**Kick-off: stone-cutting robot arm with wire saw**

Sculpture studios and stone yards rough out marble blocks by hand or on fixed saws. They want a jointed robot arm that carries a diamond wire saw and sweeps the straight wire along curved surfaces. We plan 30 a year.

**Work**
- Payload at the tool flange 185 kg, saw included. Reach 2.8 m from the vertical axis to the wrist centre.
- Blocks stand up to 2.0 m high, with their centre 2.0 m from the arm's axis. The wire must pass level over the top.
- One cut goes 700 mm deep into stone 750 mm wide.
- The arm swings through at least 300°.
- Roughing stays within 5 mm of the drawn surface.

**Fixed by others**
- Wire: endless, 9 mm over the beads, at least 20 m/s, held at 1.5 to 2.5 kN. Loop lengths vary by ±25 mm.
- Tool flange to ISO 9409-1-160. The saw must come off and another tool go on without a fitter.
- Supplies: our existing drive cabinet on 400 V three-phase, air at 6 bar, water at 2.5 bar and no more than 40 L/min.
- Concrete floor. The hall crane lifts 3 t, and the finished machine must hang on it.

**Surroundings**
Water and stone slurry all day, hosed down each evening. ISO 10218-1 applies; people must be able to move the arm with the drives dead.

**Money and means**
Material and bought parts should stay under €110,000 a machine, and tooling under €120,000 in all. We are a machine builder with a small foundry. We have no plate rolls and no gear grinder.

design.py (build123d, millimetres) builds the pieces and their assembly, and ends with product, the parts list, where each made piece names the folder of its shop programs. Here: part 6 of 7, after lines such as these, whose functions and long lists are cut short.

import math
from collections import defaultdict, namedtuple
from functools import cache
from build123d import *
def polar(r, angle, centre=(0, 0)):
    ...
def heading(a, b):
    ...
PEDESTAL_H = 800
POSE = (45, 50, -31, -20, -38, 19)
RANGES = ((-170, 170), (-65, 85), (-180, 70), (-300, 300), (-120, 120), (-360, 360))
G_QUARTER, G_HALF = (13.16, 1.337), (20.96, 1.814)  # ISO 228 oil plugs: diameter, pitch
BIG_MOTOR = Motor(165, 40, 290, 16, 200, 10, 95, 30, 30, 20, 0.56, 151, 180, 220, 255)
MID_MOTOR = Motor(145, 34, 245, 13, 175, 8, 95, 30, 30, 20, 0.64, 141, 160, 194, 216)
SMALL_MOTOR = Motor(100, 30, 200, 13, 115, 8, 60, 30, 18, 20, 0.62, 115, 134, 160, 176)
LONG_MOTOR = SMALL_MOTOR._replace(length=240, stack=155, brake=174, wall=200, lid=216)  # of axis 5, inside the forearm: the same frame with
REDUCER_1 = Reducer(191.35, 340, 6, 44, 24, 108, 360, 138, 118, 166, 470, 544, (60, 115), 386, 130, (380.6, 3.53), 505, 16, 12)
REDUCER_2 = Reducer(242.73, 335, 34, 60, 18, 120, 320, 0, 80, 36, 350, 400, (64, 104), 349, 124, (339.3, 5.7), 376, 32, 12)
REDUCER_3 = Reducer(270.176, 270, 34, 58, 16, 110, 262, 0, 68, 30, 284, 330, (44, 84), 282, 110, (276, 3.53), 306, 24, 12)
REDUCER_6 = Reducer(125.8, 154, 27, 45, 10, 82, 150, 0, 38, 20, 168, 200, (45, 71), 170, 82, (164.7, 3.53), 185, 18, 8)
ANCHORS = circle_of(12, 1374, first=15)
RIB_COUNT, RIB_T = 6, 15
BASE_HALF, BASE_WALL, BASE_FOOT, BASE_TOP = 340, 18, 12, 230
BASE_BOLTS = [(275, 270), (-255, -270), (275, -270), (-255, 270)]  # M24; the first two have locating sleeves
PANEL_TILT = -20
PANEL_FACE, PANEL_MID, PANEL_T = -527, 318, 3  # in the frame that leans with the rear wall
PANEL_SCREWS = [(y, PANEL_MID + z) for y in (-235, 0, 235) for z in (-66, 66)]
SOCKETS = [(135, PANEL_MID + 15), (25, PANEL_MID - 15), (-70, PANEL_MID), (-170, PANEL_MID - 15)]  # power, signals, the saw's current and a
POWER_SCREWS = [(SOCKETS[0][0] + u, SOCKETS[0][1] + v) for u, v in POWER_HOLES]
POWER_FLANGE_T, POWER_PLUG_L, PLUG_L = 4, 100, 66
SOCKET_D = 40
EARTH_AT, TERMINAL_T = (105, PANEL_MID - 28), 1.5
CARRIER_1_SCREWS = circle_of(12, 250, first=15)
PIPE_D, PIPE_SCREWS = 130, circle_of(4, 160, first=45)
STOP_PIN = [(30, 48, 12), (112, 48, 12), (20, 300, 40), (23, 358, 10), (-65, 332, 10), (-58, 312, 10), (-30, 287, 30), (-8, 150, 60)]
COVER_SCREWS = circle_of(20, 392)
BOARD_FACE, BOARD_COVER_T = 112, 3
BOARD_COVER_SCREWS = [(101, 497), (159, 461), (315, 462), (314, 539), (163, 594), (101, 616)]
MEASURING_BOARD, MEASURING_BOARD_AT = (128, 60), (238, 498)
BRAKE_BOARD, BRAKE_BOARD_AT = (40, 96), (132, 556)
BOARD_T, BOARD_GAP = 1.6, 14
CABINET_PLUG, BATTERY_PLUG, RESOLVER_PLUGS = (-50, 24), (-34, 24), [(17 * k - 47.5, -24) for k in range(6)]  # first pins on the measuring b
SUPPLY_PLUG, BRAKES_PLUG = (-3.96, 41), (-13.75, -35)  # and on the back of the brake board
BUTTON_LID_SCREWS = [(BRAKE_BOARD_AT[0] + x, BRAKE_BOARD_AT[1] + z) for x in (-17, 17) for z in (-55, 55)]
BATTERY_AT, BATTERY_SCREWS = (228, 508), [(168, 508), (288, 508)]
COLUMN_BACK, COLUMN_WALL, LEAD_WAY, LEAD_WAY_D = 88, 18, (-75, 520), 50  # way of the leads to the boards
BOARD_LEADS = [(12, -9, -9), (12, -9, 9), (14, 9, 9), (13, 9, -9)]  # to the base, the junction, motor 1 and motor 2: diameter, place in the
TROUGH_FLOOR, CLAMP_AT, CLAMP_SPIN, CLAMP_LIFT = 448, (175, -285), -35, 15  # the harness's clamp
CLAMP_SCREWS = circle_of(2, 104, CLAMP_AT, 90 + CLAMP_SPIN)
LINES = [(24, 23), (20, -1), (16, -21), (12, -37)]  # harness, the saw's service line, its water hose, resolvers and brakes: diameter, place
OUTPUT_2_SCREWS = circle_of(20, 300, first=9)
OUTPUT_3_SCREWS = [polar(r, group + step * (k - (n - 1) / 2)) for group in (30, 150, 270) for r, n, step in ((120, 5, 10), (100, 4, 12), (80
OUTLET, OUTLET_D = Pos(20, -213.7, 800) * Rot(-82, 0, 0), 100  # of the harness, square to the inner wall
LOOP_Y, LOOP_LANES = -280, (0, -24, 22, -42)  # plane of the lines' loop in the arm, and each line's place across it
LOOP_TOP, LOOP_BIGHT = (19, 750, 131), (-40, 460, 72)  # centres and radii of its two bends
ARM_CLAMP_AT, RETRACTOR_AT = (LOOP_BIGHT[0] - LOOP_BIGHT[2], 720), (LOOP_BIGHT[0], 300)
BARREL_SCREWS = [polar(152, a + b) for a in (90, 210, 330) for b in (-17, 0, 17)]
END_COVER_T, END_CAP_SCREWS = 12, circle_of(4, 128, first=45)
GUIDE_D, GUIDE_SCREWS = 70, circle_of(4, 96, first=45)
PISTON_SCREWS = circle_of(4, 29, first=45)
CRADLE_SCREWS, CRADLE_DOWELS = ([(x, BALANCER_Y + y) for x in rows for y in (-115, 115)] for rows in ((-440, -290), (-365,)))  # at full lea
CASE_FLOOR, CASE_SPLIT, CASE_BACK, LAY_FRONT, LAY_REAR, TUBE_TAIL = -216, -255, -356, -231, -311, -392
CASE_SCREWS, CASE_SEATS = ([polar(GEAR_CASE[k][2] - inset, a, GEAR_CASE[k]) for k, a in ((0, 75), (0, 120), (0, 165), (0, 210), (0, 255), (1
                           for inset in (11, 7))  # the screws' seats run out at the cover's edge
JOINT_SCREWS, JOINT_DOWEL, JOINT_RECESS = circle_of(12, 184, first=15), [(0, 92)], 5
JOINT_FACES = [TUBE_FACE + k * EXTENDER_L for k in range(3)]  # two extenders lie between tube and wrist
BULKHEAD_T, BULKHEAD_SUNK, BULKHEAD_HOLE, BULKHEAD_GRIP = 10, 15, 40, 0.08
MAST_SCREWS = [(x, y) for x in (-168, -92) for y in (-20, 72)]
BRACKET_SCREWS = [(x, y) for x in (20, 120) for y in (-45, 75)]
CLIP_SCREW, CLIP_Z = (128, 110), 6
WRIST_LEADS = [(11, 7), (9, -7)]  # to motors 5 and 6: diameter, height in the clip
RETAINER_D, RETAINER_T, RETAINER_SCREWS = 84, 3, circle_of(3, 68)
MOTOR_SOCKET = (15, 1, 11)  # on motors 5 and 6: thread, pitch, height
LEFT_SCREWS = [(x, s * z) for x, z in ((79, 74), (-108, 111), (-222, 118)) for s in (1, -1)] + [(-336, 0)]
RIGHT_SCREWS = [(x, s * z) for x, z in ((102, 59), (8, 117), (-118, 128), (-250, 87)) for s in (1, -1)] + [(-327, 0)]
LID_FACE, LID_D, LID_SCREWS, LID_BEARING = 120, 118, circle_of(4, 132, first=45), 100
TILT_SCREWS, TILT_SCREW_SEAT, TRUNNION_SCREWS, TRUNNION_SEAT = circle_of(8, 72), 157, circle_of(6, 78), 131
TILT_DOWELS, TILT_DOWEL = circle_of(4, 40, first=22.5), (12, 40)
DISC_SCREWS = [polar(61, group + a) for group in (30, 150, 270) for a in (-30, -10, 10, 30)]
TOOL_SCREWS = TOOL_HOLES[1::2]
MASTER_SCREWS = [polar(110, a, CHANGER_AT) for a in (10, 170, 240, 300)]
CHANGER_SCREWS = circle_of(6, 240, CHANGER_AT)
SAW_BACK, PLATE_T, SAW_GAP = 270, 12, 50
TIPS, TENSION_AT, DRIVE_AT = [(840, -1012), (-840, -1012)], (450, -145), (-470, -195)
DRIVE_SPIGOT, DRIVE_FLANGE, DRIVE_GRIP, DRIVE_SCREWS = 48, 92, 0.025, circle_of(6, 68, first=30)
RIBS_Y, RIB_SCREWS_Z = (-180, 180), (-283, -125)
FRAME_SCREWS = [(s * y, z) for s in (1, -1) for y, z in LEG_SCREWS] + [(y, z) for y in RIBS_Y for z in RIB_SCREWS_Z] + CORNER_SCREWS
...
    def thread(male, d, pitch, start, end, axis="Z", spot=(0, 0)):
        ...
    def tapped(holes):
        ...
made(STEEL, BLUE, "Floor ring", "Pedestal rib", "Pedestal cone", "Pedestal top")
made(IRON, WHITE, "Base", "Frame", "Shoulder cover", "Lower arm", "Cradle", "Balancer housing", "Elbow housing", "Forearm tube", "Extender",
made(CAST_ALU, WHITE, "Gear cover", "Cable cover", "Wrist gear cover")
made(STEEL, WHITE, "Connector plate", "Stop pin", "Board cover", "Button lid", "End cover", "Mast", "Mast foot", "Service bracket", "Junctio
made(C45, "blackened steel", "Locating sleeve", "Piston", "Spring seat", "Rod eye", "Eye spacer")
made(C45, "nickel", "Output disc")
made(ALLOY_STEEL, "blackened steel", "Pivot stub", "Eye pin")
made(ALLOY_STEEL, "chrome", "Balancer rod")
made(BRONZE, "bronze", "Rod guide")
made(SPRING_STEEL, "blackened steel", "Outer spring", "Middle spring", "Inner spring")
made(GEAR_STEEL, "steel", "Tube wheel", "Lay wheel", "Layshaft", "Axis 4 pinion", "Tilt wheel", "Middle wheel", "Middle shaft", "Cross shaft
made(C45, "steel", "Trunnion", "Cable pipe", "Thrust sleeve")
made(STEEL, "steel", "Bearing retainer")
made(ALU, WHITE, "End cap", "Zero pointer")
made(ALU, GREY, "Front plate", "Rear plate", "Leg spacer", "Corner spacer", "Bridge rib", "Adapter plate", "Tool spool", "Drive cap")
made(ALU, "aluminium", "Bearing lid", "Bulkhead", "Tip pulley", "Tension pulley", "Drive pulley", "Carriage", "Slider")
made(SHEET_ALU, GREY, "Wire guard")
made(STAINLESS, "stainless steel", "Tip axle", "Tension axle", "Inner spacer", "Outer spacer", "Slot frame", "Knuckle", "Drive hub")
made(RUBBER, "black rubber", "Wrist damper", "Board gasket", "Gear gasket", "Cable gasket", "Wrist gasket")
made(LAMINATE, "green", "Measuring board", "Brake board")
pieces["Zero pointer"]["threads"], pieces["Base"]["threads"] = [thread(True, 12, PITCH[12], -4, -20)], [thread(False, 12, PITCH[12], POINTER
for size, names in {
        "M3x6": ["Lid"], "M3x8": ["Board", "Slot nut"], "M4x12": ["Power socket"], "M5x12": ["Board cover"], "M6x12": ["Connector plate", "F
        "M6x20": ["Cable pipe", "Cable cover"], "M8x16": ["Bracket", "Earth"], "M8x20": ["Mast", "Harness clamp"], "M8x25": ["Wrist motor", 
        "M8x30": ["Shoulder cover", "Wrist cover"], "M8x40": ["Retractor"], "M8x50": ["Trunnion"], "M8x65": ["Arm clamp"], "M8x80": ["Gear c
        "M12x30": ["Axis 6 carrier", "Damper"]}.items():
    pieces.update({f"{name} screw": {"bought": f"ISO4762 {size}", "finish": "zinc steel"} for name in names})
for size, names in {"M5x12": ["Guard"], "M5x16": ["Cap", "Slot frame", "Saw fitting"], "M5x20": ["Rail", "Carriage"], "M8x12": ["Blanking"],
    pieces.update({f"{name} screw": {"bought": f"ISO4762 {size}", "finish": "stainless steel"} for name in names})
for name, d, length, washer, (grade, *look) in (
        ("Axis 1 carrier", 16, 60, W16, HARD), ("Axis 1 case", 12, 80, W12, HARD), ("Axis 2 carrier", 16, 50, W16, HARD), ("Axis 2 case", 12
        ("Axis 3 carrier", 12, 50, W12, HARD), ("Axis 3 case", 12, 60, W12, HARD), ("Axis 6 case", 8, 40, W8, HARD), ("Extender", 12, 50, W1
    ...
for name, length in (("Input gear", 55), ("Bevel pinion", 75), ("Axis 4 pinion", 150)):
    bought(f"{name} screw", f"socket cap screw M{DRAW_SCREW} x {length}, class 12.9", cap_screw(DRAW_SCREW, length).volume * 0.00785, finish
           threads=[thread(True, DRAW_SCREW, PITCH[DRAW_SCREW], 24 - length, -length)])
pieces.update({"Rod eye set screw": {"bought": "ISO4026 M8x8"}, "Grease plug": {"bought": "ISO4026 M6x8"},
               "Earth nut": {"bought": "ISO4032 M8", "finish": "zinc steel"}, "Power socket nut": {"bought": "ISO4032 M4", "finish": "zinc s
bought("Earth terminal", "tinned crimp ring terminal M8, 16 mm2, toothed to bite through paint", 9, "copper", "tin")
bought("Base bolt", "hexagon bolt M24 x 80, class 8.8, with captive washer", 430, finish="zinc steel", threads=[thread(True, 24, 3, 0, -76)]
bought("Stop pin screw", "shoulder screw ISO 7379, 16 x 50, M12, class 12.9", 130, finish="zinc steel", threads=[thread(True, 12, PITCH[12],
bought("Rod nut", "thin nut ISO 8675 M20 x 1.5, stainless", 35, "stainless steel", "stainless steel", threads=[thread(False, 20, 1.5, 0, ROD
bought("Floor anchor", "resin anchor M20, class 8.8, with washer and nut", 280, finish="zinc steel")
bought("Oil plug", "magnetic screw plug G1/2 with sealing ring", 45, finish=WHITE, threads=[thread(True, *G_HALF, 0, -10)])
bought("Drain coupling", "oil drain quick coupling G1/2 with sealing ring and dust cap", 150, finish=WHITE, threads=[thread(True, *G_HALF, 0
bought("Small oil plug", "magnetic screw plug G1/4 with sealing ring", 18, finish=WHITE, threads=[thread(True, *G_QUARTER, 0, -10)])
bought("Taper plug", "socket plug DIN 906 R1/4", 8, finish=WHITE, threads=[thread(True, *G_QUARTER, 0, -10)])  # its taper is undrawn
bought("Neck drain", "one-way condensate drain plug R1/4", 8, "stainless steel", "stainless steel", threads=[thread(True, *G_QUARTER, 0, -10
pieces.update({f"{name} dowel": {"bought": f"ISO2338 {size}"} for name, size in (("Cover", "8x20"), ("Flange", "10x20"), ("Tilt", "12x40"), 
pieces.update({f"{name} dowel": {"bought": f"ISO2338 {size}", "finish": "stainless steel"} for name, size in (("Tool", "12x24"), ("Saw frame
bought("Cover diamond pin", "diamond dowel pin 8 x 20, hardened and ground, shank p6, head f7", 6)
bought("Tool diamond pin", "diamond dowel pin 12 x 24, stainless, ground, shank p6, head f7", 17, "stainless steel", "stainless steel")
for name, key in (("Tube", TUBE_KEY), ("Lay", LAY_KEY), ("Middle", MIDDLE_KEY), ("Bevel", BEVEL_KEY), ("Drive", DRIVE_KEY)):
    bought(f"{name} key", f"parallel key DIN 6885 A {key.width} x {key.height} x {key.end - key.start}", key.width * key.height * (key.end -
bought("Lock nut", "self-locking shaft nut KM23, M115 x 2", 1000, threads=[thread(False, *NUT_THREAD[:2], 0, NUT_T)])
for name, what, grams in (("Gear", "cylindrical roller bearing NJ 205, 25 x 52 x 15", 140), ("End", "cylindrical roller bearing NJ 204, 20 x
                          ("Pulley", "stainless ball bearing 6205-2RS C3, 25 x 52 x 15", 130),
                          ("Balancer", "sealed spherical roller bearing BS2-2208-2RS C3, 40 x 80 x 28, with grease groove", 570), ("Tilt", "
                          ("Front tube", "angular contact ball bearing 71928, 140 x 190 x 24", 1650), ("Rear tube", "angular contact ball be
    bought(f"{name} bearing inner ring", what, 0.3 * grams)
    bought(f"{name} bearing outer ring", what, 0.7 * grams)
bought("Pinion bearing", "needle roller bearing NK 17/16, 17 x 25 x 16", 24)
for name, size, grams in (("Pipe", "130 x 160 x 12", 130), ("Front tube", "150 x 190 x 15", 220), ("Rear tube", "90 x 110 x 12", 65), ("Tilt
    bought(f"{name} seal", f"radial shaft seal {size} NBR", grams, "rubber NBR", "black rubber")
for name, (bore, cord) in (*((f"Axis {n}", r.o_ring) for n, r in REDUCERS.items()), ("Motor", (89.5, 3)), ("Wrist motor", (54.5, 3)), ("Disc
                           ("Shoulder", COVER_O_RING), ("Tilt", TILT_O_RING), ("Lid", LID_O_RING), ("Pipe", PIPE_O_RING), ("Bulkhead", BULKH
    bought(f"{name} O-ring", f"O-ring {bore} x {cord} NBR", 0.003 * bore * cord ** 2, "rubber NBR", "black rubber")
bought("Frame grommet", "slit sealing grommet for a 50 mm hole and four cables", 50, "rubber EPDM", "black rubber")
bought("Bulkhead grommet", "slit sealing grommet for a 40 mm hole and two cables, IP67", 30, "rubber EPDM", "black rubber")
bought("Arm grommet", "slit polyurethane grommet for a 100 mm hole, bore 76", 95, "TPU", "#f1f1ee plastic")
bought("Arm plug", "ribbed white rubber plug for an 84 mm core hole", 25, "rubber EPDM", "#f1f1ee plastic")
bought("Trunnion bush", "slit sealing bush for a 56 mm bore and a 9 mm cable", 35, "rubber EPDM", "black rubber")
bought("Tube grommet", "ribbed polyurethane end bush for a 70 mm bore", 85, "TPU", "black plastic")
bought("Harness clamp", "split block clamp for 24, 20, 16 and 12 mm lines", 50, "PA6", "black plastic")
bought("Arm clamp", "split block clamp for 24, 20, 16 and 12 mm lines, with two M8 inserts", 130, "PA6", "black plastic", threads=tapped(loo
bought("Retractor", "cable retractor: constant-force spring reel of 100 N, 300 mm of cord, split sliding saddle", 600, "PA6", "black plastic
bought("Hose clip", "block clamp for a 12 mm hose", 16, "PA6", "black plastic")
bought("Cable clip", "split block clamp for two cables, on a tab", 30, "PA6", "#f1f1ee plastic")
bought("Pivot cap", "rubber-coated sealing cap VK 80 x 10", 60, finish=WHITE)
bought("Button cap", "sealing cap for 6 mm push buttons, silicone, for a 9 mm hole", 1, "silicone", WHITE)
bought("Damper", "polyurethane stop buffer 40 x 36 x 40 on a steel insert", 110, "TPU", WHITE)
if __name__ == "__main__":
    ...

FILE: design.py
    MOTOR_SHARES = {"housing": (0.18, "aluminium", WHITE), "cover": (0.03, "aluminium", WHITE), "stator": (0.48, "steel", "copper"), "rotor": (0.17, "steel", "steel"),
                    "brake": (0.11, "steel", "blackened steel"), "resolver": (0.016, "steel", "brass"), "bearing": (0.007, "steel", "steel")}
    for size, kind, what, kg in (("Big", BIG_MOTOR, "400 V 6 kW, 34 Nm (75 peak), to 4100 rpm", 25), ("Mid", MID_MOTOR, "400 V 3 kW, 24 Nm (50 peak), to 1500 rpm", 18),
                                 ("Long", LONG_MOTOR, "400 V 2.4 kW, 11.5 Nm (24 peak), to 2800 rpm", 10.5), ("Small", SMALL_MOTOR, "400 V 1.9 kW, 9.5 Nm (24 peak), to 4000 rpm", 8.5)):
        for part, (share, material, finish) in MOTOR_SHARES.items():
            bought(f"{size} motor {part}", f"AC servo motor {what}, IP67, with resolver and 24 V spring brake", min(1000 * kg * share, 0.008 * servo(kind)[part].volume), material, finish)
        pieces[f"{size} motor rotor"]["threads"] = tapped([draw_thread(kind)])
    for size in ("Long", "Small"):
        bought(f"{size} motor socket", pieces[f"{size} motor housing"]["bought"], 10, "brass", "nickel", threads=[thread(True, *MOTOR_SOCKET[:2], 3, MOTOR_SOCKET[2])])
    bought("Motor plug", "keyed round plug M15, 630 V 14 A, for power, brake and resolver, IP67", 35, "brass", "nickel", threads=[thread(False, *MOTOR_SOCKET[:2], 3, MOTOR_SOCKET[2])])
    for n, kind, rated, kg in ((1, "hollow cycloidal reducer", 3100, 105), (2, "cycloidal reducer", 5400, 74), (3, "cycloidal reducer", 4000, 45), (6, "cycloidal reducer", 800, 12)):
        parts = {part: rv[n][part].volume for part in ("case", "carrier", "disc", "crank", "bearing", "seal")}
        whole = sum(parts.values()) + parts["disc"] + 2 * parts["crank"] + parts["bearing"]
        what = f"{kind} RV, ratio {REDUCERS[n].ratio}, {rated} Nm, with main bearings and input gear"
        for part, volume in parts.items():
            bought(f"Reducer {n} {part}", what, 1000 * kg * volume / whole, finish={"case": WHITE, "seal": "black rubber", "disc": "blackened steel"}.get(part, "steel"))
        pieces[f"Reducer {n} carrier"]["threads"] = tapped(CARRIER_THREADS[n])
        bought(f"Reducer {n} input gear", what, {1: 310, 2: 480, 3: 200, 6: 90}[n])
    pieces["Reducer 1 case"]["threads"] = tapped([DRAIN_1_THREAD])
    bought("Reducer 1 centre gear", pieces["Reducer 1 case"]["bought"], 5500)
    bought("Bevel wheel", "bevel wheel m2 z56, case-hardened and lapped", 950)
    bought("Bevel pinion", "bevel pinion m2 z12, case-hardened and lapped", 140)
    bought("Power socket", "keyed rectangular heavy-duty connector, size 24B, 400 V, six modules with 9 contacts of 70 A, 12 of 16 A and earth, IP65, socket and plug", 900, "aluminium", "dark grey paint")
    for name, what in (("Signal", "keyed round connector, 12 poles 24 V, socket and plug"), ("Service", "keyed multi-coupling for 400 V 25 A, signals and air, socket and plug")):
        bought(f"{name} socket", what, 380, "aluminium", "black plastic", threads=[thread(True, SOCKET_D, 1.5, 0, -22)])
    bought("Water coupling", "bulkhead quick coupling for a 1/2 inch water hose", 420, "brass", "brass", threads=[thread(True, SOCKET_D, 1.5, 0, -22)])
    bought("Socket nut", "lock nut M40 x 1.5", 35, "brass", threads=[thread(False, SOCKET_D, 1.5, 0, 6)])
    bought("Board post", "hexagon spacer M3 x 14, male and female", 3, "brass", "brass", threads=[thread(True, 3, 0.5, 0, -BOARD_COVER_T), thread(False, 3, 0.5, BOARD_GAP, BOARD_GAP - 8)])
    bought("Battery pack", "lithium primary battery pack 7.2 V 17 Ah with fuse and protection diode, in a sealed case", 260, "ABS", WHITE)
    bought("Junction", "sealed harness coupling with keyed plugs for axes 3 to 6 and the saw, and a separate water passage", 1400, "aluminium", WHITE)
    bought("Valve block", "valve block with three 24 V solenoid valves: tool lock, saw air, water", 900, "aluminium", WHITE)
    bought("Conduit holder", "conduit clamp NW 52 with foot", 300, "PA6", WHITE)
    bought("Conduit sleeve", "split wear sleeve NW 52, clamped on the conduit", 45, "PA6", GREY)
    REEL = "hose balancer 4 to 6 kg: spring reel with 2 m cord, stop ball, snap hook and collar NW 52"
    bought("Conduit hanger", REEL, 200, "PA6", WHITE)
    bought("Spring reel", REEL, 1500, "aluminium", WHITE)
    CHANGER = "robot tool changer, 290 mm, fail-safe pneumatic lock, with power, air and water modules"
    bought("Changer master", CHANGER, 16000, "aluminium", GREY, threads=tapped(MASTER_THREADS))
    bought("Changer tool half", CHANGER, 9000, "aluminium", GREY, threads=tapped(TOOL_HALF_THREADS))
    SAW_MOTOR = "water-cooled synchronous flange motor 400 V 7.5 kW, 35 Nm, 2080 rpm, IP67, for 3 kN of belt pull, with PTC thermistors in its winding"
    bought("Saw motor", SAW_MOTOR, 18000, "aluminium", GREY, threads=tapped([JACKET_OUTLET]))
    bought("Saw motor rotor", SAW_MOTOR, 8000, threads=tapped([SHAFT_END_THREAD]))
    CYLINDER = "pneumatic cylinder ISO 15552, 100 x 125, with magnetic piston, slot nut and feet"
    bought("Tension cylinder", CYLINDER, 4300, "aluminium", "aluminium", threads=tapped(SLOT_NUT))
    bought("Tension cylinder rod", CYLINDER, 1700, "stainless steel", "stainless steel", threads=[thread(True, 20, 1.5, *ROD_END)])
    GUIDE_UNIT = "stainless profile rail guide of size 20, 220 long, with one ball block, double seals and scrapers"
    bought("Guide rail", GUIDE_UNIT, 490, "stainless steel", "stainless steel")
    bought("Guide block", GUIDE_UNIT, 320, "stainless steel", "stainless steel", threads=tapped(BLOCK_THREADS))
    bought("Regulator", "relieving air pressure regulator G1/4, 0.2 to 2 bar, with locking knob, gauge and bracket", 450, "aluminium", "aluminium")
    bought("Air valve", "5/2 hand lever valve G1/8, detented, with push-in fittings", 220, "aluminium", "dark grey paint")
    bought("Wire break sensor", "reed sensor 24 V for a cylinder's slot, IP67, with two-core lead", 2, "PA6", "black plastic")
    bought("Water nozzle", "4 mm water jet with ball valve G3/8 and foot, 15 L/min at 2.5 bar", 260, "stainless steel", "dark grey paint")
    bought("Flow switch", "water tee G3/8 with foot and a piston flow switch in its run, reed contact 24 V, shut over 2 L/min, IP67, with two-core lead", 380, "stainless steel", "stainless steel")
    bought("Spill nozzle", "open 2 mm nozzle G1/4, 4 L/min at 2.5 bar", 20, "stainless steel", "stainless steel", threads=[thread(True, *G_QUARTER, 0, -10)])
    bought("Tip liner", "grooved rubber liner, 85 Shore A, free bore 240, for a 296 mm wire saw pulley", 170, "rubber NR", "black rubber")
    bought("Upper liner", "grooved rubber liner, 85 Shore A, free bore 189, for a 240 mm wire saw pulley", 135, "rubber NR", "black rubber")
    bought("Diamond wire", "endless diamond wire, 9 mm beads on a plastic-coated steel cord, 5.3 m", 950, "TPU", "#b9c24a plastic")

    # ------------------------------------------------------------ order of assembly; each step also names the body that its copies move with
    bodies = defaultdict(list, base=[])

    def n_of(name, which=1):
        """Copies by name: one for each entry of a list of spots, or those numbered."""
        numbers = [which] if isinstance(which, int) else which if isinstance(which, range) else range(1, len(which) + 1)
        return [f"{name}-{k}" for k in numbers]

    def world(link, *at):
        return [round(v, 4) for v in (link * Pos(*at)).position]

    def toward(link, way):
        return [round(v, 8) for v in Plane(link * seat(way, 0)).z_dir]

    def put(link, way, travel, aside=None, **carried):
        for body, names in carried.items():
            bodies[body.replace("_", " ")] += names
        return {"put": [f"@{aside}"] if aside else sum(carried.values(), []), "from": toward(link, way), "travel": travel}

    def led(moves, aside=None, **carried):
        """moves: (link, way, travel), from its place outward."""
        return {"put": put(FLOOR, "+Z", 0, aside, **carried)["put"], "path": [[travel * v for v in toward(link, way)] for link, way, travel in moves]}

    def flange_screws(flange):
        return [led([(TUBE, "-X", 55), (TUBE * Rot(heading((0, 0), spot), 0, 0), "+Y", 60)], forearm=n_of("Extender screw", k)) for k, spot in enumerate(JOINT_SCREWS, (flange - 1) * len(JOINT_SCREWS) + 1)]

    def laid(how, **carried):
        return {"put": put(FLOOR, "+Z", 0, **carried)["put"], "in_place": how}

    def first(**carried):
        return {"put": put(FLOOR, "+Z", 0, **carried)["put"]}

    def group(name, *steps):
        return {"group": name, "steps": list(steps)}

    def bearing(name, k, inner, outer):
        return {inner: n_of(f"{name} bearing inner ring", k), outer: n_of(f"{name} bearing outer ring", k)}

    def reducer(n, case, carrier):
        unit = {case: n_of(f"Reducer {n} case") + n_of(f"Reducer {n} bearing", range(1, 3)) + n_of(f"Reducer {n} seal"),
                carrier: n_of(f"Reducer {n} carrier") + n_of(f"Reducer {n} disc", range(1, 3)) + n_of(f"Reducer {n} crank", range(1, 4))}
        return group(f"reducer {n}", first(**unit, **({"centre_gear": n_of("Reducer 1 centre gear")} if n == 1 else {})), put(CASE_PLACES[n], "+Z", 40, **{case: n_of(f"Axis {n} O-ring")}))

    MOTORS = {1: ("Big", 1), 2: ("Big", 2), 3: ("Big", 3), 4: ("Mid", 1), 5: ("Long", 1), 6: ("Small", 1)}
    PINIONS = {n: f"Reducer {n} input gear-1" for n in REDUCERS} | {4: "Axis 4 pinion-1", 5: "Bevel pinion-1"}
    PINION_SCREWS = {n: f"Input gear screw-{k}" for k, n in enumerate(REDUCERS, 1)} | {4: "Axis 4 pinion screw-1", 5: "Bevel pinion screw-1"}

    def motor_part(n, part):
        return f"{MOTORS[n][0]} motor {part}-{MOTORS[n][1]}"

    def motor(n, body):
        """A motor with its O-ring and pinion, built aside."""
        (size, k), at = MOTORS[n], MOTOR_PLACES[n - 1]
        fixed = [motor_part(n, part) for part in ("housing", "cover", "stator", "brake", "resolver")] + n_of(f"{size} motor bearing", range(2 * k - 1, 2 * k + 1))
        fixed += [motor_part(n, "socket")] * (n > 4)
        return group(f"motor {n}", first(**{body: fixed, f"rotor_{n}": [motor_part(n, "rotor")]}),
                     put(at, "-Z", 40, **{body: n_of("Motor O-ring", n) if n < 5 else n_of("Wrist motor O-ring", n - 4)}), put(at, "-Z", 40, **{f"rotor_{n}": [PINIONS[n]]}),
                     put(at, "-Z", 160, **{f"rotor_{n}": [PINION_SCREWS[n]]}))

    def fit_motor(n, body, travel):
        at, k = MOTOR_PLACES[n - 1], (n - 1) % 3
        return [put(at, "+Z", travel, f"motor {n}"), put(at, "+Z", travel, **{body: n_of("Motor screw" if n < 4 else "Wrist motor screw", range(4 * k + 1, 4 * k + 5))})]

    def idler(k, pulley, liner_, body, axle_body):
        at = IDLERS[k - 1]
        return group(body, first(**{body: [pulley]}), laid("wound", **{body: [liner_]}), put(at, "-Z", 30, **bearing("Pulley", 2 * k - 1, axle_body, body)),
                     put(at, "+Z", 40, **{axle_body: n_of("Inner spacer", k)}), put(at, "+Z", 30, **bearing("Pulley", 2 * k, axle_body, body)),
                     put(at, "-Z", 20, **{axle_body: n_of("Outer spacer", 2 * k - 1)}), put(at, "+Z", 20, **{axle_body: n_of("Outer spacer", 2 * k)}))

    def into_arm(name, spot):
        """In through the hub's opening, and up the middle of the arm."""
        return [led([(ARM, "+Y", 16), (ARM, "+X", 40 - spot[0]), (ARM, "-Z", spot[1] - 40), (ARM, "-Y", 150)], lower_arm=n_of(name)), put(ARM, "-Y", 100, lower_arm=n_of(f"{name} screw", range(1, 3)))]

    order = [
        group("pedestal", first(base=n_of("Pedestal top")), put(FLOOR, "-Z", 50, base=n_of("Pedestal cone")), put(FLOOR, "-Z", 800, base=n_of("Pedestal rib", range(1, RIB_COUNT + 1))),
              put(FLOOR, "-Z", 50, base=n_of("Floor ring"))),
        {"put": ["@pedestal"]},
        put(FLOOR, "+Z", 60, base=n_of("Floor anchor", ANCHORS)),
        put(BASE, "+Z", 30, base=n_of("Locating sleeve", range(1, 3))),
        reducer(1, "frame", "base"), reducer(2, "frame", "lower_arm"), reducer(3, "elbow", "lower_arm"), reducer(6, "tilt", "saw"),
        motor(1, "frame"), motor(2, "frame"), motor(3, "elbow"), motor(4, "elbow"), motor(5, "forearm"), motor(6, "tilt"),
        group("base", first(base=n_of("Base")), put(BASE * Rot(0, 90 - heading(STOP_PIN[0], STOP_PIN[-1]), 0), "+Z", 140, stop_pin=n_of("Stop pin")), put(BASE, "+Y", 100, base=n_of("Stop pin screw"))),
        group("cable pipe", first(base=n_of("Cable pipe")), put(BASE, "+Z", 240, base=n_of("Pipe O-ring"))),
        group("foot", first(frame=n_of("Frame")), put(FRAME, "-Z", 120, frame=n_of("Pipe seal")), put(FRAME, "-Z", 80, "reducer 1"),
              put(FRAME, "-Z", 100, frame=n_of("Axis 1 case screw", case_screws(REDUCER_1))), put(FRAME, "-X", 30, frame=n_of("Taper plug", 3)), put(FRAME, "-Y", 30, frame=n_of("Taper plug", 4)),
              put(BASE, "-Z", 160, "base"), put(BASE, "-Z", 280, base=n_of("Axis 1 carrier screw", CARRIER_1_SCREWS)), put(BASE, "-Z", 480, "cable pipe"), put(BASE, "-Z", 260, base=n_of("Cable pipe screw", PIPE_SCREWS))),
        put(BASE, "+Z", 60, "foot"),
        *[led([(BASE, "+Z", 200), (BASE, "+Y" if y > 0 else "-Y", 400)], base=n_of("Base bolt", k)) for k, (_, y) in enumerate(BASE_BOLTS, 1)],
        led([(BASE, "+Z", 22), (BASE, "+Y", 300)], base=n_of("Zero pointer")),
        *[put(TERMINALS[k], "+Z", 30, base=n_of(name, number)) for k in (2, 3, 4) for name, number in (("Earth terminal", k + 1), ("Earth screw", k))],
        group("connectors", first(base=n_of("Connector plate")), put(PANEL, "-X", 40, base=n_of("Power socket") + n_of("Signal socket") + n_of("Service socket") + n_of("Water coupling") + n_of("Earth terminal")),
              put(PANEL, "-X", 40, base=n_of("Earth screw")), put(PANEL, "-X", 120, base=n_of("Power socket screw", POWER_SCREWS)),
              put(PANEL, "+X", 40, base=n_of("Socket nut", SOCKETS[1:]) + n_of("Power socket nut", POWER_SCREWS) + n_of("Earth terminal", 2)), put(PANEL, "+X", 40, base=n_of("Earth nut"))),
        put(PANEL, "-X", 50, "connectors"),
        put(PANEL, "-X", 30, base=n_of("Connector plate screw", PANEL_SCREWS)),
        group("boards", first(frame=n_of("Board cover")), put(FRAME, "-Y", 20, frame=n_of("Board post", BOARD_POSTS)), put(FRAME, "-Y", 20, frame=n_of("Measuring board") + n_of("Brake board")),
              put(FRAME, "-Y", 20, frame=n_of("Board screw", BOARD_POSTS))),
        put(FRAME, "-X", 40, frame=n_of("Frame grommet")),
        put(FRAME, "+Z", 60, frame=n_of("Harness clamp") + n_of("Oil plug", 5)),
        put(FRAME, "+Z", 60, frame=n_of("Harness clamp screw", CLAMP_SCREWS)),
        put(FRAME, "+Y", 40, frame=n_of("Board gasket")),
        put(FRAME, "+Y", 40, "boards"),
        put(FRAME, "+Y", 30, frame=n_of("Board cover screw", BOARD_COVER_SCREWS)),
        put(FRAME, "+Y", 30, frame=n_of("Button lid")),  # lid and battery pack are bedded on a bead of sealant, which is undrawn
        put(FRAME, "+Y", 30, frame=n_of("Battery pack")),
        put(FRAME, "+Y", 40, frame=n_of("Lid screw", BUTTON_LID_SCREWS + BATTERY_SCREWS)),
        led([(FRAME, "-Y", 120), (FRAME, "+Z", 520)], "reducer 2"),
        led([(FRAME, "-Y", 135), (FRAME, "+Z", 520)], frame=n_of("Axis 2 case screw", case_screws(REDUCER_2))),
        group("lower arm", first(lower_arm=n_of("Lower arm")), *into_arm("Arm clamp", ARM_CLAMP_AT), *into_arm("Retractor", RETRACTOR_AT),
              put(ARM * OUTLET, "+Z", 40, lower_arm=n_of("Arm grommet")), put(ARM, "+Y", 40, lower_arm=n_of("Arm plug")),
              put(ARM, "+Y", 30, lower_arm=n_of("Damper", range(1, 5))), put(ARM, "+Y", 70, lower_arm=n_of("Damper screw", range(1, 5)))),
        led([(ARM, "-Y", 8), (ARM, "+Z", 600)], "lower arm"),
        put(ARM, "-Y", 280, lower_arm=n_of("Axis 2 carrier screw", OUTPUT_2_SCREWS)),
        group("shoulder cover", first(frame=n_of("Shoulder cover")), put(FRAME, "-Y", 30, frame=n_of("Shoulder O-ring"))),
        put(FRAME, "+Y", 40, "shoulder cover"),
        put(FRAME, "+Y", 45, frame=n_of("Shoulder cover screw", COVER_SCREWS) + n_of("Oil plug") + n_of("Drain coupling") + n_of("Small oil plug")),
        *fit_motor(1, "frame", 150), *fit_motor(2, "frame", 150),

        group("plunger", first(balancer_rod=n_of("Balancer rod")), put(BALANCER, "-X", 40, balancer_rod=n_of("Piston")), put(BALANCER, "-X", 60, balancer_rod=n_of("Piston screw", PISTON_SCREWS))),
        group("balancer", first(balancer=n_of("Balancer housing")), put(BALANCER, "+X", 130, balancer=n_of("Rod guide")), put(BALANCER, "+X", 40, balancer=n_of("Rod guide screw", GUIDE_SCREWS)),
              put(BALANCER, "-X", 620, balancer=n_of("Spring seat")),
              put(BALANCER, "-X", 620, balancer=n_of("Outer spring") + n_of("Middle spring") + n_of("Inner spring")), put(BALANCER, "-X", 840, "plunger"),  # greased, and closed in a press
              put(BALANCER, "+X", 50, balancer_rod=n_of("Rod eye")), put(EYE, "+Z", 30, balancer_rod=n_of("Rod eye set screw")), put(EYE, "+Z", 50, **bearing("Balancer", 3, "lower_arm", "balancer_rod")),
              put(EYE, "+Y", 20, balancer_rod=n_of("Grease plug")), put(EYE, "-Y", 20, balancer_rod=n_of("Grease plug", 2)),
              put(BALANCER, "-X", 30, balancer=n_of("End cover")), put(BALANCER, "-X", 40, balancer=n_of("End cover screw", BARREL_SCREWS) + n_of("End cap")),
              put(BALANCER, "-X", 40, balancer=n_of("End cap screw", END_CAP_SCREWS)), put(EYE, "+Z", 30, lower_arm=n_of("Eye spacer"))),
        put(FRAME, "+Z", 60, frame=n_of("Cradle")),
        put(FRAME, "+Z", 80, frame=n_of("Cradle screw", CRADLE_SCREWS)),
        put(FRAME, "+Z", 60, frame=n_of("Cradle dowel", CRADLE_DOWELS)),
        led([(EYE, "-Z", 1.8), (BALANCER, "+Z", 300)], "balancer"),  # grease keeps the spacer on the bearing until it enters the lug's recess
        *[step for k, at in enumerate(PIVOTS, 1) for step in (
            put(at, "+Z", 80, balancer=n_of("Pivot stub", k)), put(at, "+Z", 60, **bearing("Balancer", k, "balancer", "frame")),
            put(at, "+Z", 90, balancer=n_of("Pivot screw", k)), put(at, "+Z", 30, frame=n_of("Pivot cap", k)))],
        put(EYE, "-Z", 100, lower_arm=n_of("Eye pin")),
        put(EYE, "-Z", 120, lower_arm=n_of("Eye pin screw")),

        group("tube", first(forearm=n_of("Forearm tube")), put(TUBE, "-X", 560, elbow=n_of("Front tube seal")), put(TUBE, "-X", 540, **bearing("Front tube", 1, "forearm", "elbow"))),
        group("layshaft", first(layshaft=n_of("Layshaft")), put(LAY, "+X", 30, layshaft=n_of("Lay key")), put(LAY, "-Z", 60, layshaft=n_of("Lay wheel")),
              put(LAY, "-Z", 30, **bearing("Gear", 2, "layshaft", "elbow"))),
        group("gear cover", first(elbow=n_of("Gear cover")), put(ELBOW, "+X", 90, elbow=n_of("Pinion bearing"))),
        group("mast", first(elbow=n_of("Mast foot")), put(ELBOW, "+Z", 30, elbow=n_of("Mast"))),
        group("upper arm", first(elbow=n_of("Elbow housing")), put(ELBOW, "-Y", 130, "reducer 3"), put(ELBOW, "-Y", 110, elbow=n_of("Axis 3 case screw", case_screws(REDUCER_3))),
              put(ELBOW, "+X", 560, "tube"), put(ELBOW, "-X", 220, **bearing("Rear tube", 1, "forearm", "elbow")), put(ELBOW, "-X", 200, forearm=n_of("Lock nut")), put(ELBOW, "-X", 80, **bearing("Gear", 1, "layshaft", "elbow")),
              led([(TUBE, "+Y", 15), (TUBE, "-X", 200)], forearm=n_of("Tube key")), put(ELBOW, "-X", 200, forearm=n_of("Tube wheel")), put(ELBOW, "-X", 200, "layshaft"),
              put(ELBOW, "-X", 30, elbow=n_of("Cover dowel") + n_of("Cover diamond pin")), put(ELBOW, "-X", 160, elbow=n_of("Gear gasket")), put(ELBOW, "-X", 160, "gear cover"),
              put(ELBOW, "-X", 130, elbow=n_of("Gear cover screw", CASE_SCREWS) + n_of("Rear tube seal") + n_of("Oil plug", range(2, 5))),
              put(ELBOW, "-X", 40, elbow=n_of("Cable clip"), forearm=n_of("Tube grommet")), put(ELBOW, "-X", 60, elbow=n_of("Cable clip screw")), put(ELBOW, "+Y", 40, elbow=n_of("Oil plug", 6) + n_of("Taper plug", range(5, 7))),
              *fit_motor(3, "elbow", 120), *fit_motor(4, "elbow", 150)),
        put(ELBOW, "+Y", 120, "upper arm"),
        put(ARM, "-Y", 110, lower_arm=n_of("Axis 3 carrier screw", OUTPUT_3_SCREWS)),

        group("cross shaft", first(cross_shaft=n_of("Cross shaft")), put(CROSS, "-Z", 310, **bearing("Gear", 4, "cross_shaft", "forearm")),
              put(CROSS, "-Z", 290, cross_shaft=n_of("Thrust sleeve")), put(CROSS, "+X", 30, cross_shaft=n_of("Bevel key"))),
        group("middle shaft", first(middle_shaft=n_of("Middle shaft")), put(MIDDLE_PLACE, "+X", 30, middle_shaft=n_of("Middle key")), put(MIDDLE_PLACE, "+Z", 60, middle_shaft=n_of("Middle wheel")),
              put(MIDDLE_PLACE, "+Z", 30, **bearing("Gear", 5, "middle_shaft", "forearm"))),
        group("axis 6", first(tilt=n_of("Tilt housing")), put(TILT, "+Z", 30, tilt=n_of("Taper plug")), put(TILT, "-Z", 30, tilt=n_of("Taper plug", 2)), put(TILT, "-Y", 30, tilt=n_of("Tilt O-ring")),
              put(TILT, "+X", 50, "reducer 6"), put(TILT, "+X", 100, tilt=n_of("Axis 6 case screw", case_screws(REDUCER_6))), *fit_motor(6, "tilt", 170),
              put(DISC, "+X", 30, saw=n_of("Disc O-ring")), put(DISC, "+X", 40, saw=n_of("Output disc")), put(DISC, "+X", 60, saw=n_of("Axis 6 carrier screw", DISC_SCREWS) + n_of("Tool dowel"))),
        group("bearing lid", first(forearm=n_of("Bearing lid")), put(WRIST, "-Y", 30, forearm=n_of("Lid O-ring"))),

        group("wrist", first(forearm=n_of("Wrist fork")), *[put(wrist_damper_place(side), "+Z", 30, forearm=n_of("Wrist damper", k)) for k, side in ((1, 1), (2, -1))],
              *[step for k, at in enumerate(CHEEKS, 1) for step in (put(at, "+Z", 90, forearm=n_of("Tilt seal", k)), put(at, "+Z", 80, **bearing("Tilt", k, "tilt", "forearm")))],
              put(TILT, "+X", 320, "axis 6"), put(WRIST, "+Y", 60, tilt=n_of("Trunnion")), put(WRIST, "+Y", 80, tilt=n_of("Trunnion screw", TRUNNION_SCREWS)),
              put(WRIST, "-Y", 70, **bearing("Gear", 3, "middle_shaft", "forearm")),
              put(WRIST, "-Y", 120, tilt=n_of("Tilt wheel")), put(WRIST, "-Y", 110, tilt=n_of("Tilt wheel screw", TILT_SCREWS)), put(WRIST, "-Y", 120, tilt=n_of("Tilt dowel", TILT_DOWELS)),
              put(WRIST, "-Y", 320, "cross shaft"), put(WRIST, "-Y", 60, forearm=n_of("Bearing retainer")), put(WRIST, "-Y", 60, forearm=n_of("Retainer screw", RETAINER_SCREWS)),
              put(WRIST, "-Y", 100, "middle shaft"), put(WRIST, "+Y", 200, cross_shaft=n_of("Bevel wheel")),
              put(WRIST, "+Y", 60, **bearing("End", 1, "cross_shaft", "forearm")), put(WRIST, "+Y", 60, "bearing lid"), put(WRIST, "+Y", 40, forearm=n_of("Bearing lid screw", LID_SCREWS)),
              *fit_motor(5, "forearm", 380), put(WRIST, "-X", 110, forearm=n_of("Motor plug")), put(WRIST, "-Y", 30, forearm=n_of("Cover dowel", 2) + n_of("Cover diamond pin", 2)),
              put(WRIST, "-Y", 70, forearm=n_of("Wrist gasket")), put(WRIST, "-Y", 70, forearm=n_of("Wrist gear cover")),
              put(WRIST, "-Y", 70, forearm=n_of("Wrist cover screw", RIGHT_SCREWS) + n_of("Small oil plug", range(2, 4))), put(WRIST, "-Z", 30, forearm=n_of("Neck drain"))),
        group("bulkhead", first(forearm=n_of("Bulkhead")), put(TUBE, "+X", 30, forearm=n_of("Bulkhead O-ring") + n_of("Bulkhead grommet"))),
        put(TUBE, "+X", 40, "bulkhead"),
        *[step for k in (1, 2) for step in (put(TUBE, "+X", 30, forearm=n_of("Flange dowel", k)), put(TUBE, "+X", 30, forearm=n_of("Extender", k)), *flange_screws(k))],
        put(TUBE, "+X", 30, forearm=n_of("Flange dowel", 3)),
        put(TUBE, "+X", 270, "wrist"),
        *flange_screws(3),
        put(WRIST, "+Y", 110, tilt=n_of("Motor plug", 2)),
        put(WRIST, "+Y", 60, tilt=n_of("Trunnion bush")),
        put(WRIST, "+Y", 40, forearm=n_of("Cable gasket")),
        put(WRIST, "+Y", 40, forearm=n_of("Cable cover")),
        put(WRIST, "+Y", 60, forearm=n_of("Cable cover screw", LEFT_SCREWS)),

        put(ELBOW, "+Z", 60, "mast"),
        put(ELBOW, "+Z", 40, elbow=n_of("Mast screw", MAST_SCREWS) + n_of("Service bracket")),
        put(ELBOW, "+Z", 40, elbow=n_of("Bracket screw", BRACKET_SCREWS)),
        put(ELBOW, "+Z", 40, elbow=n_of("Valve block") + n_of("Conduit holder")),
        put(ELBOW, "+Z", 20, elbow=n_of("Fitting screw", range(1, 5))),
        put(ELBOW, "+Y", 40, elbow=n_of("Spring reel") + n_of("Conduit hanger") + n_of("Junction plate")),
        put(ELBOW, "+Y", 40, elbow=n_of("Mast screw", range(5, 7)) + n_of("Bracket screw", range(5, 7))),
        put(ELBOW, "+Y", 40, elbow=n_of("Junction")),
        put(ELBOW, "+Y", 40, elbow=n_of("Fitting screw", range(5, 7)) + n_of("Conduit sleeve")),

        put(SAW, "+X", 30, saw=n_of("Tool spool")),
        put(SAW, "+X", 30, saw=n_of("Tool dowel", 2)),
        put(SAW, "+X", 30, saw=n_of("Adapter plate")),
        put(SAW, "+X", 180, saw=n_of("Tool screw", TOOL_SCREWS) + n_of("Tool diamond pin")),
        put(SAW, "+X", 30, saw=n_of("Changer master")),
        put(SAW, "-X", 60, saw=n_of("Master screw", MASTER_SCREWS)),
        idler(1, "Tip pulley-1", "Tip liner-1", "left_tip_pulley", "saw"), idler(2, "Tip pulley-2", "Tip liner-2", "right_tip_pulley", "saw"),
        idler(3, "Tension pulley-1", "Upper liner-1", "tension_pulley", "tensioner"),
        group("drive pulley", first(drive_pulley=n_of("Drive pulley")), laid("wound", drive_pulley=n_of("Upper liner", 2))),
        group("saw motor", first(saw=n_of("Saw motor"), drive_pulley=n_of("Saw motor rotor")), put(DRIVE, "+X", 30, drive_pulley=n_of("Drive key")),
              put(DRIVE, "+Z", 50, drive_pulley=n_of("Drive hub")), put(DRIVE, "+Z", 40, drive_pulley=n_of("Axle screw", 5)), put(DRIVE, "-Y", 30, saw=n_of("Spill nozzle"))),
        group("cylinder", first(saw=n_of("Tension cylinder"), tensioner=n_of("Tension cylinder rod")), put(SAW, "+Y", 60, tensioner=n_of("Rod nut")), put(SAW, "+Y", 50, tensioner=n_of("Knuckle")),
              put(SAW, "+Z", 30, saw=n_of("Wire break sensor")), put(SAW, "+Z", 30, saw=n_of("Slot nut screw"))),
        group("wire saw", first(saw=n_of("Rear plate")), put(SAW, "-X", 30, saw=n_of("Changer tool half")), put(SAW, "+X", 50, saw=n_of("Tool dowel", 3) + n_of("Tool diamond pin", 2) + n_of("Changer screw", CHANGER_SCREWS)),
              put(SAW, "-X", 100, "saw motor"), put(SAW, "-X", 50, saw=n_of("Saw motor screw", SAW_MOTOR_SCREWS)),
              put(SAW, "+X", 30, saw=n_of("Leg spacer", TIPS) + n_of("Bridge rib", RIBS_Y) + n_of("Corner spacer")), put(SAW, "+X", 80, saw=n_of("Saw frame dowel", FRAME_DOWELS)),
              *[put(SAW, "-X", 30, saw=n_of("Guide rail", k), tensioner=n_of("Guide block", k)) for k in (1, 2)],
              put(SAW, "-X", 50, saw=[f"Rail screw-{k}" for k in (2, 3, 6, 7)]) | {"aside": {block: [78 * v for v in toward(SAW, "+Y")] for block in n_of("Guide block", RAILS_AT)}},
              put(SAW, "-X", 50, saw=[f"Rail screw-{k}" for k in (1, 4, 5, 8)]), put(SAW, "-X", 60, tensioner=n_of("Carriage")), put(SAW, "-X", 40, tensioner=n_of("Carriage screw", CARRIAGE_SCREWS)),
              *[put(SAW, "+X", 80, name) for name in ("left_tip_pulley", "right_tip_pulley", "tension_pulley", "drive pulley")],
              put(SAW, "+X", 50, drive_pulley=n_of("Drive pulley screw", DRIVE_SCREWS)), laid("wound", saw=n_of("Diamond wire")),
              put(SAW, "+X", 40, saw=n_of("Front plate")), put(SAW, "-X", 90, saw=n_of("Saw frame screw", FRAME_SCREWS)),
              put(SAW, "+X", 100, saw=n_of("Tip axle", TIPS) + n_of("Drive cap") + n_of("Slot frame")), put(SAW, "+X", 30, saw=n_of("Cap screw", TIP_SCREWS + CAP_SCREWS) + n_of("Slot frame screw", SLOT_SCREWS)),
              put(SAW, "+X", 50, tensioner=n_of("Slider")), put(SAW, "+X", 160, tensioner=n_of("Tension axle")), put(SAW, "-X", 40, saw=n_of("Axle screw", TIPS), tensioner=n_of("Axle screw", 3)),
              put(SAW, "+X", 100, "cylinder"), put(SAW, "+X", 30, saw=n_of("Cylinder screw", CYLINDER_SCREWS) + n_of("Regulator") + n_of("Air valve"), tensioner=n_of("Axle screw", 4)),
              put(SAW, "+X", 30, saw=n_of("Saw fitting screw", range(1, 5)) + n_of("Blanking screw", BLANKED_HOLES)), put(SAW, "-X", 30, saw=n_of("Water nozzle", TIPS) + n_of("Hose clip", 2 * HOSE_CLIPS) + n_of("Flow switch")),
              put(SAW, "-X", 60, saw=n_of("Saw fitting screw", range(5, 15))),
              *[put(guard_place(k), "-Z", 130, saw=n_of("Wire guard", k + 1)) for k in (0, 1)],
              put(SAW, "+X", 30, saw=n_of("Guard screw", GUARD_HOLES)), put(SAW, "-X", 30, saw=n_of("Guard screw", range(7, 13)))),
        put(SAW, "+X", 80, "wire saw"),
    ]

    # ------------------------------------------------------------ joins
    seated = [("Front tube", 1, "Forearm tube-1", "Elbow housing-1"), ("Rear tube", 1, "Forearm tube-1", "Elbow housing-1"), ("Gear", 1, "Layshaft-1", "Elbow housing-1"), ("Gear", 2, "Layshaft-1", "Gear cover-1"),
              ("Gear", 3, "Middle shaft-1", "Wrist fork-1"), ("Gear", 4, "Cross shaft-1", "Wrist fork-1"), ("Gear", 5, "Middle shaft-1", "Wrist gear cover-1"), ("End", 1, "Cross shaft-1", "Bearing lid-1"),
              ("Tilt", 1, "Trunnion-1", "Wrist fork-1"), ("Tilt", 2, "Tilt wheel-1", "Wrist fork-1"), ("Balancer", 1, "Pivot stub-1", "Cradle-1"), ("Balancer", 2, "Pivot stub-2", "Cradle-1"),
              ("Balancer", 3, "Eye pin-1", "Rod eye-1")]
    pressed = [pair for name, k, shaft, housing in seated for pair in ((f"{name} bearing inner ring-{k}", shaft), (f"{name} bearing outer ring-{k}", housing))]
    pressed += [(f"Pulley bearing outer ring-{2 * k + i}", pulley) for k, pulley in enumerate(("Tip pulley-1", "Tip pulley-2", "Tension pulley-1")) for i in (1, 2)]
    pressed += [(pinion, motor_part(n, "rotor")) for n, pinion in PINIONS.items()]
    pressed += [("Lay wheel-1", "Layshaft-1"), ("Middle wheel-1", "Middle shaft-1"), ("Bevel wheel-1", "Cross shaft-1"), ("Pipe seal-1", "Frame-1"), ("Front tube seal-1", "Elbow housing-1"),
                ("Rear tube seal-1", "Gear cover-1"), ("Tube wheel-1", "Forearm tube-1"), ("Pinion bearing-1", "Gear cover-1")]
    pressed += [pair for k in (1, 2) for pair in ((f"Tilt seal-{k}", "Wrist fork-1"), (f"Pivot cap-{k}", "Cradle-1"))]
    pressed += [(f"Cover {pin}-{k}", case) for k, case in ((1, "Elbow housing-1"), (2, "Wrist fork-1")) for pin in ("dowel", "diamond pin")]
    pressed += zip(n_of("Tool diamond pin", changer_pins), ("Adapter plate-1", "Rear plate-1"))
    pressed += zip(n_of("Tool dowel", tool_dowels), ("Output disc-1", "Tool spool-1", "Rear plate-1"))
    pressed += zip(n_of("Flange dowel", JOINT_FACES), ("Forearm tube-1", "Extender-1", "Extender-2"))
    pressed += [(pin, "Tilt wheel-1") for pin in n_of("Tilt dowel", TILT_DOWELS)] + [(pin, f"Leg spacer-{k // 2 + 1}") for k, pin in enumerate(n_of("Saw frame dowel", FRAME_DOWELS))]
    pressed += [("Tube grommet-1", "Forearm tube-1"), ("Bulkhead-1", "Forearm tube-1"), ("Arm plug-1", "Lower arm-1"), ("Trunnion bush-1", "Trunnion-1"), ("Drive hub-1", "Saw motor rotor-1")]
    pressed += [(pin, "Frame-1") for pin in n_of("Cradle dowel", CRADLE_DOWELS)]
    welded = [("Pedestal cone-1", other) for other in ["Pedestal top-1", "Floor ring-1"] + n_of("Pedestal rib", range(1, RIB_COUNT + 1))] + [("Mast-1", "Mast foot-1")]  # MAG fillet welds
    welded += [(rib, plate) for rib in n_of("Pedestal rib", range(1, RIB_COUNT + 1)) for plate in ("Pedestal top-1", "Floor ring-1")]
    snapped = [("Frame grommet-1", "Frame-1"), ("Arm grommet-1", "Lower arm-1"), ("Bulkhead grommet-1", "Bulkhead-1")]
    glued = [("Wrist damper-1", "Wrist fork-1"), ("Wrist damper-2", "Wrist fork-1")]
    glued += [("Tip liner-1", "Tip pulley-1"), ("Tip liner-2", "Tip pulley-2"), ("Upper liner-1", "Tension pulley-1"), ("Upper liner-2", "Drive pulley-1")]  # cold-vulcanising cement

    # ------------------------------------------------------------ joints
    def joint(name, on, moves, link, way, kind="hinge", **more):
        return {"name": name, "type": kind, "on": on, "moves": moves, "at": world(link, 0, 0, 0), "axis": toward(link, way), **more}

    def axis(n, on, moves, link, way):
        return joint(f"axis {n}", on, moves, link, way, range=[limit - POSE[n - 1] for limit in RANGES[n - 1]])

    def gears(follows, drive, pinion, wheel, between, sense=-1):
        return {"follows": follows, "drive": drive, "ratio": sense * wheel.teeth / pinion.teeth, "between": between}

    def drive(n, rated, peak, speed):
        return {"joint": f"axis {n}", "by": [motor_part(n, "stator"), motor_part(n, "rotor")], "rated": rated, "peak": peak, "speed": speed, "brake": True}

    # ------------------------------------------------------------ cables
    LINKS = {"base": BASE, "frame": FRAME, "lower arm": ARM, "elbow": ELBOW, "forearm": WRIST, "tilt": TILT, "saw": SAW}
    BLACK, PALE, SLATE, AIR, HOSE, EARTH = "black rubber", "#e4e4e0 plastic", "#4a525c plastic", "#1c6fc0 plastic", "#8c959c plastic", "#6f9a2a plastic"

    def cable(d, finish, *legs):
        """legs: a body, then the points on it in that link's frame."""
        stops = [(body, Vector(world(LINKS[body], *at))) for body, *points in legs for at in points]
        runs = [(b - a).normalized() for (_, a), (_, b) in zip(stops, stops[1:])]
        ways = [runs[0], *((a + b).normalized() for a, b in zip(runs, runs[1:])), runs[-1]]
        return {"d": d, "finish": finish, "through": [[body, list(at), [round(v, 4) for v in way]] for (body, at), way in zip(stops, ways)]}

    def at_socket(k, depth, beside=0):
        return tuple(point("X", PANEL_FACE - PANEL_T + depth, (SOCKETS[k][0] + beside, SOCKETS[k][1])).rotate(Axis.Y, PANEL_TILT))

    def through_base(k, x, y):
        """From a socket's back, under the neck and up into the cable pipe at (x, y)."""
        return ("base", at_socket(k, 22), at_socket(k, 60), (-400, 0.7 * SOCKETS[k][0], 135), (-250, 0.4 * SOCKETS[k][0], 88), (x - 95, y, 85), (x, y, 180), (x, y, 260))

    def local(place, *at):
        return tuple((place * Pos(*at)).position)

    def through_clamp(k):
        return [local(CLAMP, along, LINES[k][1], CLAMP_LIFT) for along in (-30, -10, 10, 26)]

    def through_arm(k, across, beside=0):
        """In at the hub, over the loop's top and down through the clamp; the bight below it rises 250 mm against the retractor, and pays out the 500 mm that axis 3 takes."""
        y, (*top, top_r), (*bight, bight_r), (clamp_x, clamp_z) = LOOP_Y + LOOP_LANES[k], LOOP_TOP, LOOP_BIGHT, ARM_CLAMP_AT
        loop = [(112, 300), (top[0] + top_r, 440), *[polar(top_r, a, top) for a in range(0, 181, 30)], (clamp_x, clamp_z + 12), (clamp_x, clamp_z - 12), (clamp_x, 520),
                *[polar(bight_r, a, bight) for a in range(180, 361, 30)], (bight[0] + bight_r, 520), (bight[0] + bight_r, 640)]
        return ("lower arm", (across + 16, -262, -40), (across + 6, -255, 110), (50, y + 20, 200), *[(x, y, z) for x, z in loop],
                *[local(OUTLET, across, drop + beside, out) for drop, out in ((20, -62), (0, -16), (0, 16))])

    def to_tube_tail(z):
        clip = [(CASE_BACK + along, CLIP_SCREW[0], CLIP_Z + z) for along in (30, 0, -20, -36)]
        return ("elbow", (-35, -22, z - 188), (-60, -18, z - 186), (-115, 45, z - 155), (-180, 100, z - 55), (-260, 124, z - 4), *clip, (-452 + z, 118, z + 48), (-490 + z, 60, 140),
                (-455, 4, 197 - z), (-410, 0, 200 - z), (-360, 0, 200 - z))

    def through_bulkhead(k):
        return [local(WRIST.inverse() * BULKHEAD_AT, 0, -WRIST_LEADS[k][1], along) for along in (-60, -6, BULKHEAD_T + 6, BULKHEAD_T + 26)]

    def lead_end(k):
        _, across, down = BOARD_LEADS[k]
        return 163 - across, 30, LEAD_WAY[1] - 2 - 0.7 * down

    def from_boards(k):
        """From behind the boards, out through the grommet."""
        (x, y, z), spot = lead_end(k), BOARD_LEADS[k][1:]
        return [(x, y, z), (x, -20, z), (x - 14, LEAD_WAY[0] + spot[0] + 15, z), *[local(LEAD_GROMMET, *spot, out) for out in (-26, -9, 10)]]

    def on_plug(board_at, plug, pin):
        return board_at[0] + plug[0] + 2.5 * pin, BOARD_FACE - BOARD_GAP - BOARD_T - 7, board_at[1] + plug[1] * (1 if board_at is MEASURING_BOARD_AT else -1)

    def board_lead(k, board_at, plug, pin, *by):
        """The cores of lead k that go to one plug."""
        (x0, y0, z0), (x, y, z) = lead_end(k), on_plug(board_at, plug, pin)
        return cable(3, BLACK, ("frame", (x0, y0, z0), *by, (x + (x0 - x) / 8, y - 20, z + (z0 - z) / 8), (x, y, z)))

    def battery_lead(pin, finish):
        (x0, z0), (x, y, z) = BATTERY_AT, on_plug(MEASURING_BOARD_AT, BATTERY_PLUG, pin)
        return cable(1.5, finish, ("frame", (x0 + 2 * pin - 1, cover_top, z0), (x + 23, 107, z0 + 3), (x + 22, 103, z + 3), (x + 20, 97, z + 8), (x + 14, 82, z + 6), (x + 4, 81, z + 1), (x, y, z)))

    def water_hose(s, *start):
        inlet = [local(SAW.inverse() * NOZZLES[s < 0], along, 0, HOSE_LIFT) for along in (-58, -40)]
        clipped = [local(at, s * along, HOSE_LINE[1], HOSE_LIFT) for at in CLIPS[s] for along in (-26, -8, 8, 26)]
        return cable(HOSE_LINE[0], HOSE, ("saw", *start, *clipped, (244, s * 750, -845), (244, s * 825, -868), (244, s * 856, -912), *inlet))

    def at_switch(along, up):
        return SAW_BACK - PORT_LIFT, FLOW_SWITCH_AT[0] + along, FLOW_SWITCH_AT[1] + up

    def at_terminal(k, along, height=4.5):
        return local(BASE.inverse() * TERMINALS[k], along, 0, height)

    def to_floor(x, y, d):
        return (x, y, -30), (x - 40, y, -400), (x - 110, y, -710), (x - 280, y, d / 2 + 4 - PEDESTAL_H)

    # Supplies, all from the cabinet, which holds their fuses and residual current breaker, and whose two-channel stop circuit opens the motor, brake and saw contactors:
    #   400 V drive outputs, 50 A peak for axes 1 to 3 and 20 A for 4 to 6: power socket > harness > motors 1 and 2, junction > motors 3 to 6
    #   earth: one lead > earth screw on the connector plate > power socket > a core to each motor's housing, and so to each link and the saw; another > base > strap > pedestal
    #   24 V brakes, 5 A: signal socket > lead to the boards > brake board (a release button, transistor and clamp for each) > leads to motor 1, motor 2 and the junction > six brakes
    #   24 V logic, 0.5 A: signal socket > lead to the boards > measuring board (7.2 V battery keeps the counts) > the same three leads > six resolvers; RS-485 back to the cabinet
    #   400 V 16 A saw inverter, 24 V, 6 bar air: service socket > service line > valve block > conduit > changer > saw motor, wire break sensor, flow switch, regulator
    #   saw interlock, 24 V: wire break sensor, flow switch and the winding's thermistors (two cores of the saw motor's cable) each have an input that stops the saw's inverter
    #   water, 34 L/min: coupling > hose > valve block > conduit > changer > three branches side by side: each jet, and flow switch > saw motor's jacket > spill nozzle, with no valve in it
    # Cores that branch inside a harness, and the lines inside the conduit, are drawn as one cable
    cables = [
        *[cable(d, BLACK, ("base", at_socket(k, -out), at_socket(k, -out - 2 * d), *to_floor(x, SOCKETS[k][0], d)))
          for k, (d, out, x) in enumerate(((24, POWER_PLUG_L, -810), (12, PLUG_L, -725), (22, PLUG_L, -830), (16, PLUG_L, -740)))],
        cable(7, EARTH, ("base", at_terminal(0, 30), at_terminal(0, 50, 7), *to_floor(-635, EARTH_AT[0], 7))),
        cable(7, EARTH, ("base", at_terminal(1, 30), at_terminal(1, 50, 10), at_terminal(1, 68, 40), at_socket(0, 48, 42), at_socket(0, 22, 42))),
        cable(7, EARTH, ("base", at_terminal(2, 30), at_terminal(2, 50, 7), *to_floor(-570, -BASE_HALF - 15, 7))),
        cable(7, EARTH, ("base", at_terminal(3, 30), at_terminal(3, 50, 9), at_terminal(4, 50, 7), at_terminal(4, 30))),
        cable(LINES[0][0], BLACK, through_base(0, 8, 12), ("frame", (14, 3, 380), (14, -3, 440), (16, -65, 520), (55, -160, 505), (115, -215, 470), *through_clamp(0), (255, -312, 463), (302, -334, 490), (320, -337, 585),
                                                           (325, -305, 690)), through_arm(0, 20), ("elbow", (-80, -100, -220), (-5, -50, -196))),  # harness to axes 3 to 6
        cable(LINES[1][0], PALE, through_base(2, 8, -32), ("frame", (-17, -28, 380), (-17, -30, 440), (-12, -90, 510), (35, -178, 498), (100, -234, 468), *through_clamp(1), (236, -326, 464), (274, -337, 500), (286, -337, 595),
                                                           (294, -305, 695)), through_arm(1, -4), ("elbow", (-100, -110, -245), (-62, -52, -234), (-16, -32, -214))),  # saw's service line
        cable(LINES[2][0], PALE, through_base(3, -18, -40), ("frame", (-41, -16, 380), (-41, -20, 440), (-36, -95, 505), (15, -192, 494), (88, -250, 467), *through_clamp(2), (214, -332, 468), (246, -339, 510), (258, -339, 605),
                                                             (268, -306, 702)), through_arm(2, -24), ("elbow", (-120, -105, -238), (-80, -28, -236), (-18, -8, -214))),  # water
        cable(LINES[1][0], PALE, ("elbow", (150, -34, -188), (195, -30, -182), (235, 20, -100), (170, 120, 70), (135, 135, 200), (60, 125, 340), (30, 50, 412), (60, -55, 425), (190, -50, 415), (270, 10, 392))),  # on to the valves
        cable(LINES[2][0], PALE, ("elbow", (150, -9, -188), (180, -3, -183), (215, 42, -100), (160, 140, 70), (120, 150, 200), (44, 134, 342), (10, 52, 418), (52, -72, 438), (200, -68, 432), (295, -22, 416), (316, 10, 384))),
        cable(BOARD_LEADS[0][0], BLACK, through_base(1, 40, -8), ("frame", (23, -34, 380), (26, -36, 445), (44, -58, 499), *from_boards(0)[::-1])),  # to the boards
        cable(BOARD_LEADS[1][0], BLACK, ("frame", *from_boards(1), (48, -100, 520), (28, -142, 538), (12, -200, 530), (34, -248, 492), (90, -272, 467), *through_clamp(3), (196, -338, 470), (222, -342, 515),
                                         (236, -341, 610), (248, -306, 708)), through_arm(3, -8, -20), ("elbow", (-70, -105, -200), (-8, -50, -172))),  # resolvers and brakes of axes 3 to 6
        cable(BOARD_LEADS[2][0], SLATE, ("frame", *from_boards(2), (42, -78, 548), (5, -40, 605), (-30, 8, 730), (-50, 19, 860), (-115, 82, 935), (-174, 139, 890), (-194, 152, 780), (-193, 151, 735))),  # of motor 1
        cable(BOARD_LEADS[3][0], PALE, ("frame", *from_boards(3), (46, -48, 535), (34, 10, 530), (44, 90, 508), (95, 185, 470), (185, 262, 475), (300, 340, 570), (327, 358, 650), (327, 358, 686))),  # of motor 2
        board_lead(0, MEASURING_BOARD_AT, CABINET_PLUG, 1.5),
        board_lead(0, BRAKE_BOARD_AT, SUPPLY_PLUG, 1.5),
        *[board_lead(k, MEASURING_BOARD_AT, plug, 2, (174, 48, 512)) for k, plug in zip((2, 3, 1, 1, 1, 1), RESOLVER_PLUGS)],
        *[board_lead(k, BRAKE_BOARD_AT, BRAKES_PLUG, pin, (148, 52, 530)) for k, pin in ((2, 0.5), (3, 2.5), (1, 7.5))],
        battery_lead(0, "#c0281e plastic"),
        battery_lead(1, BLACK),
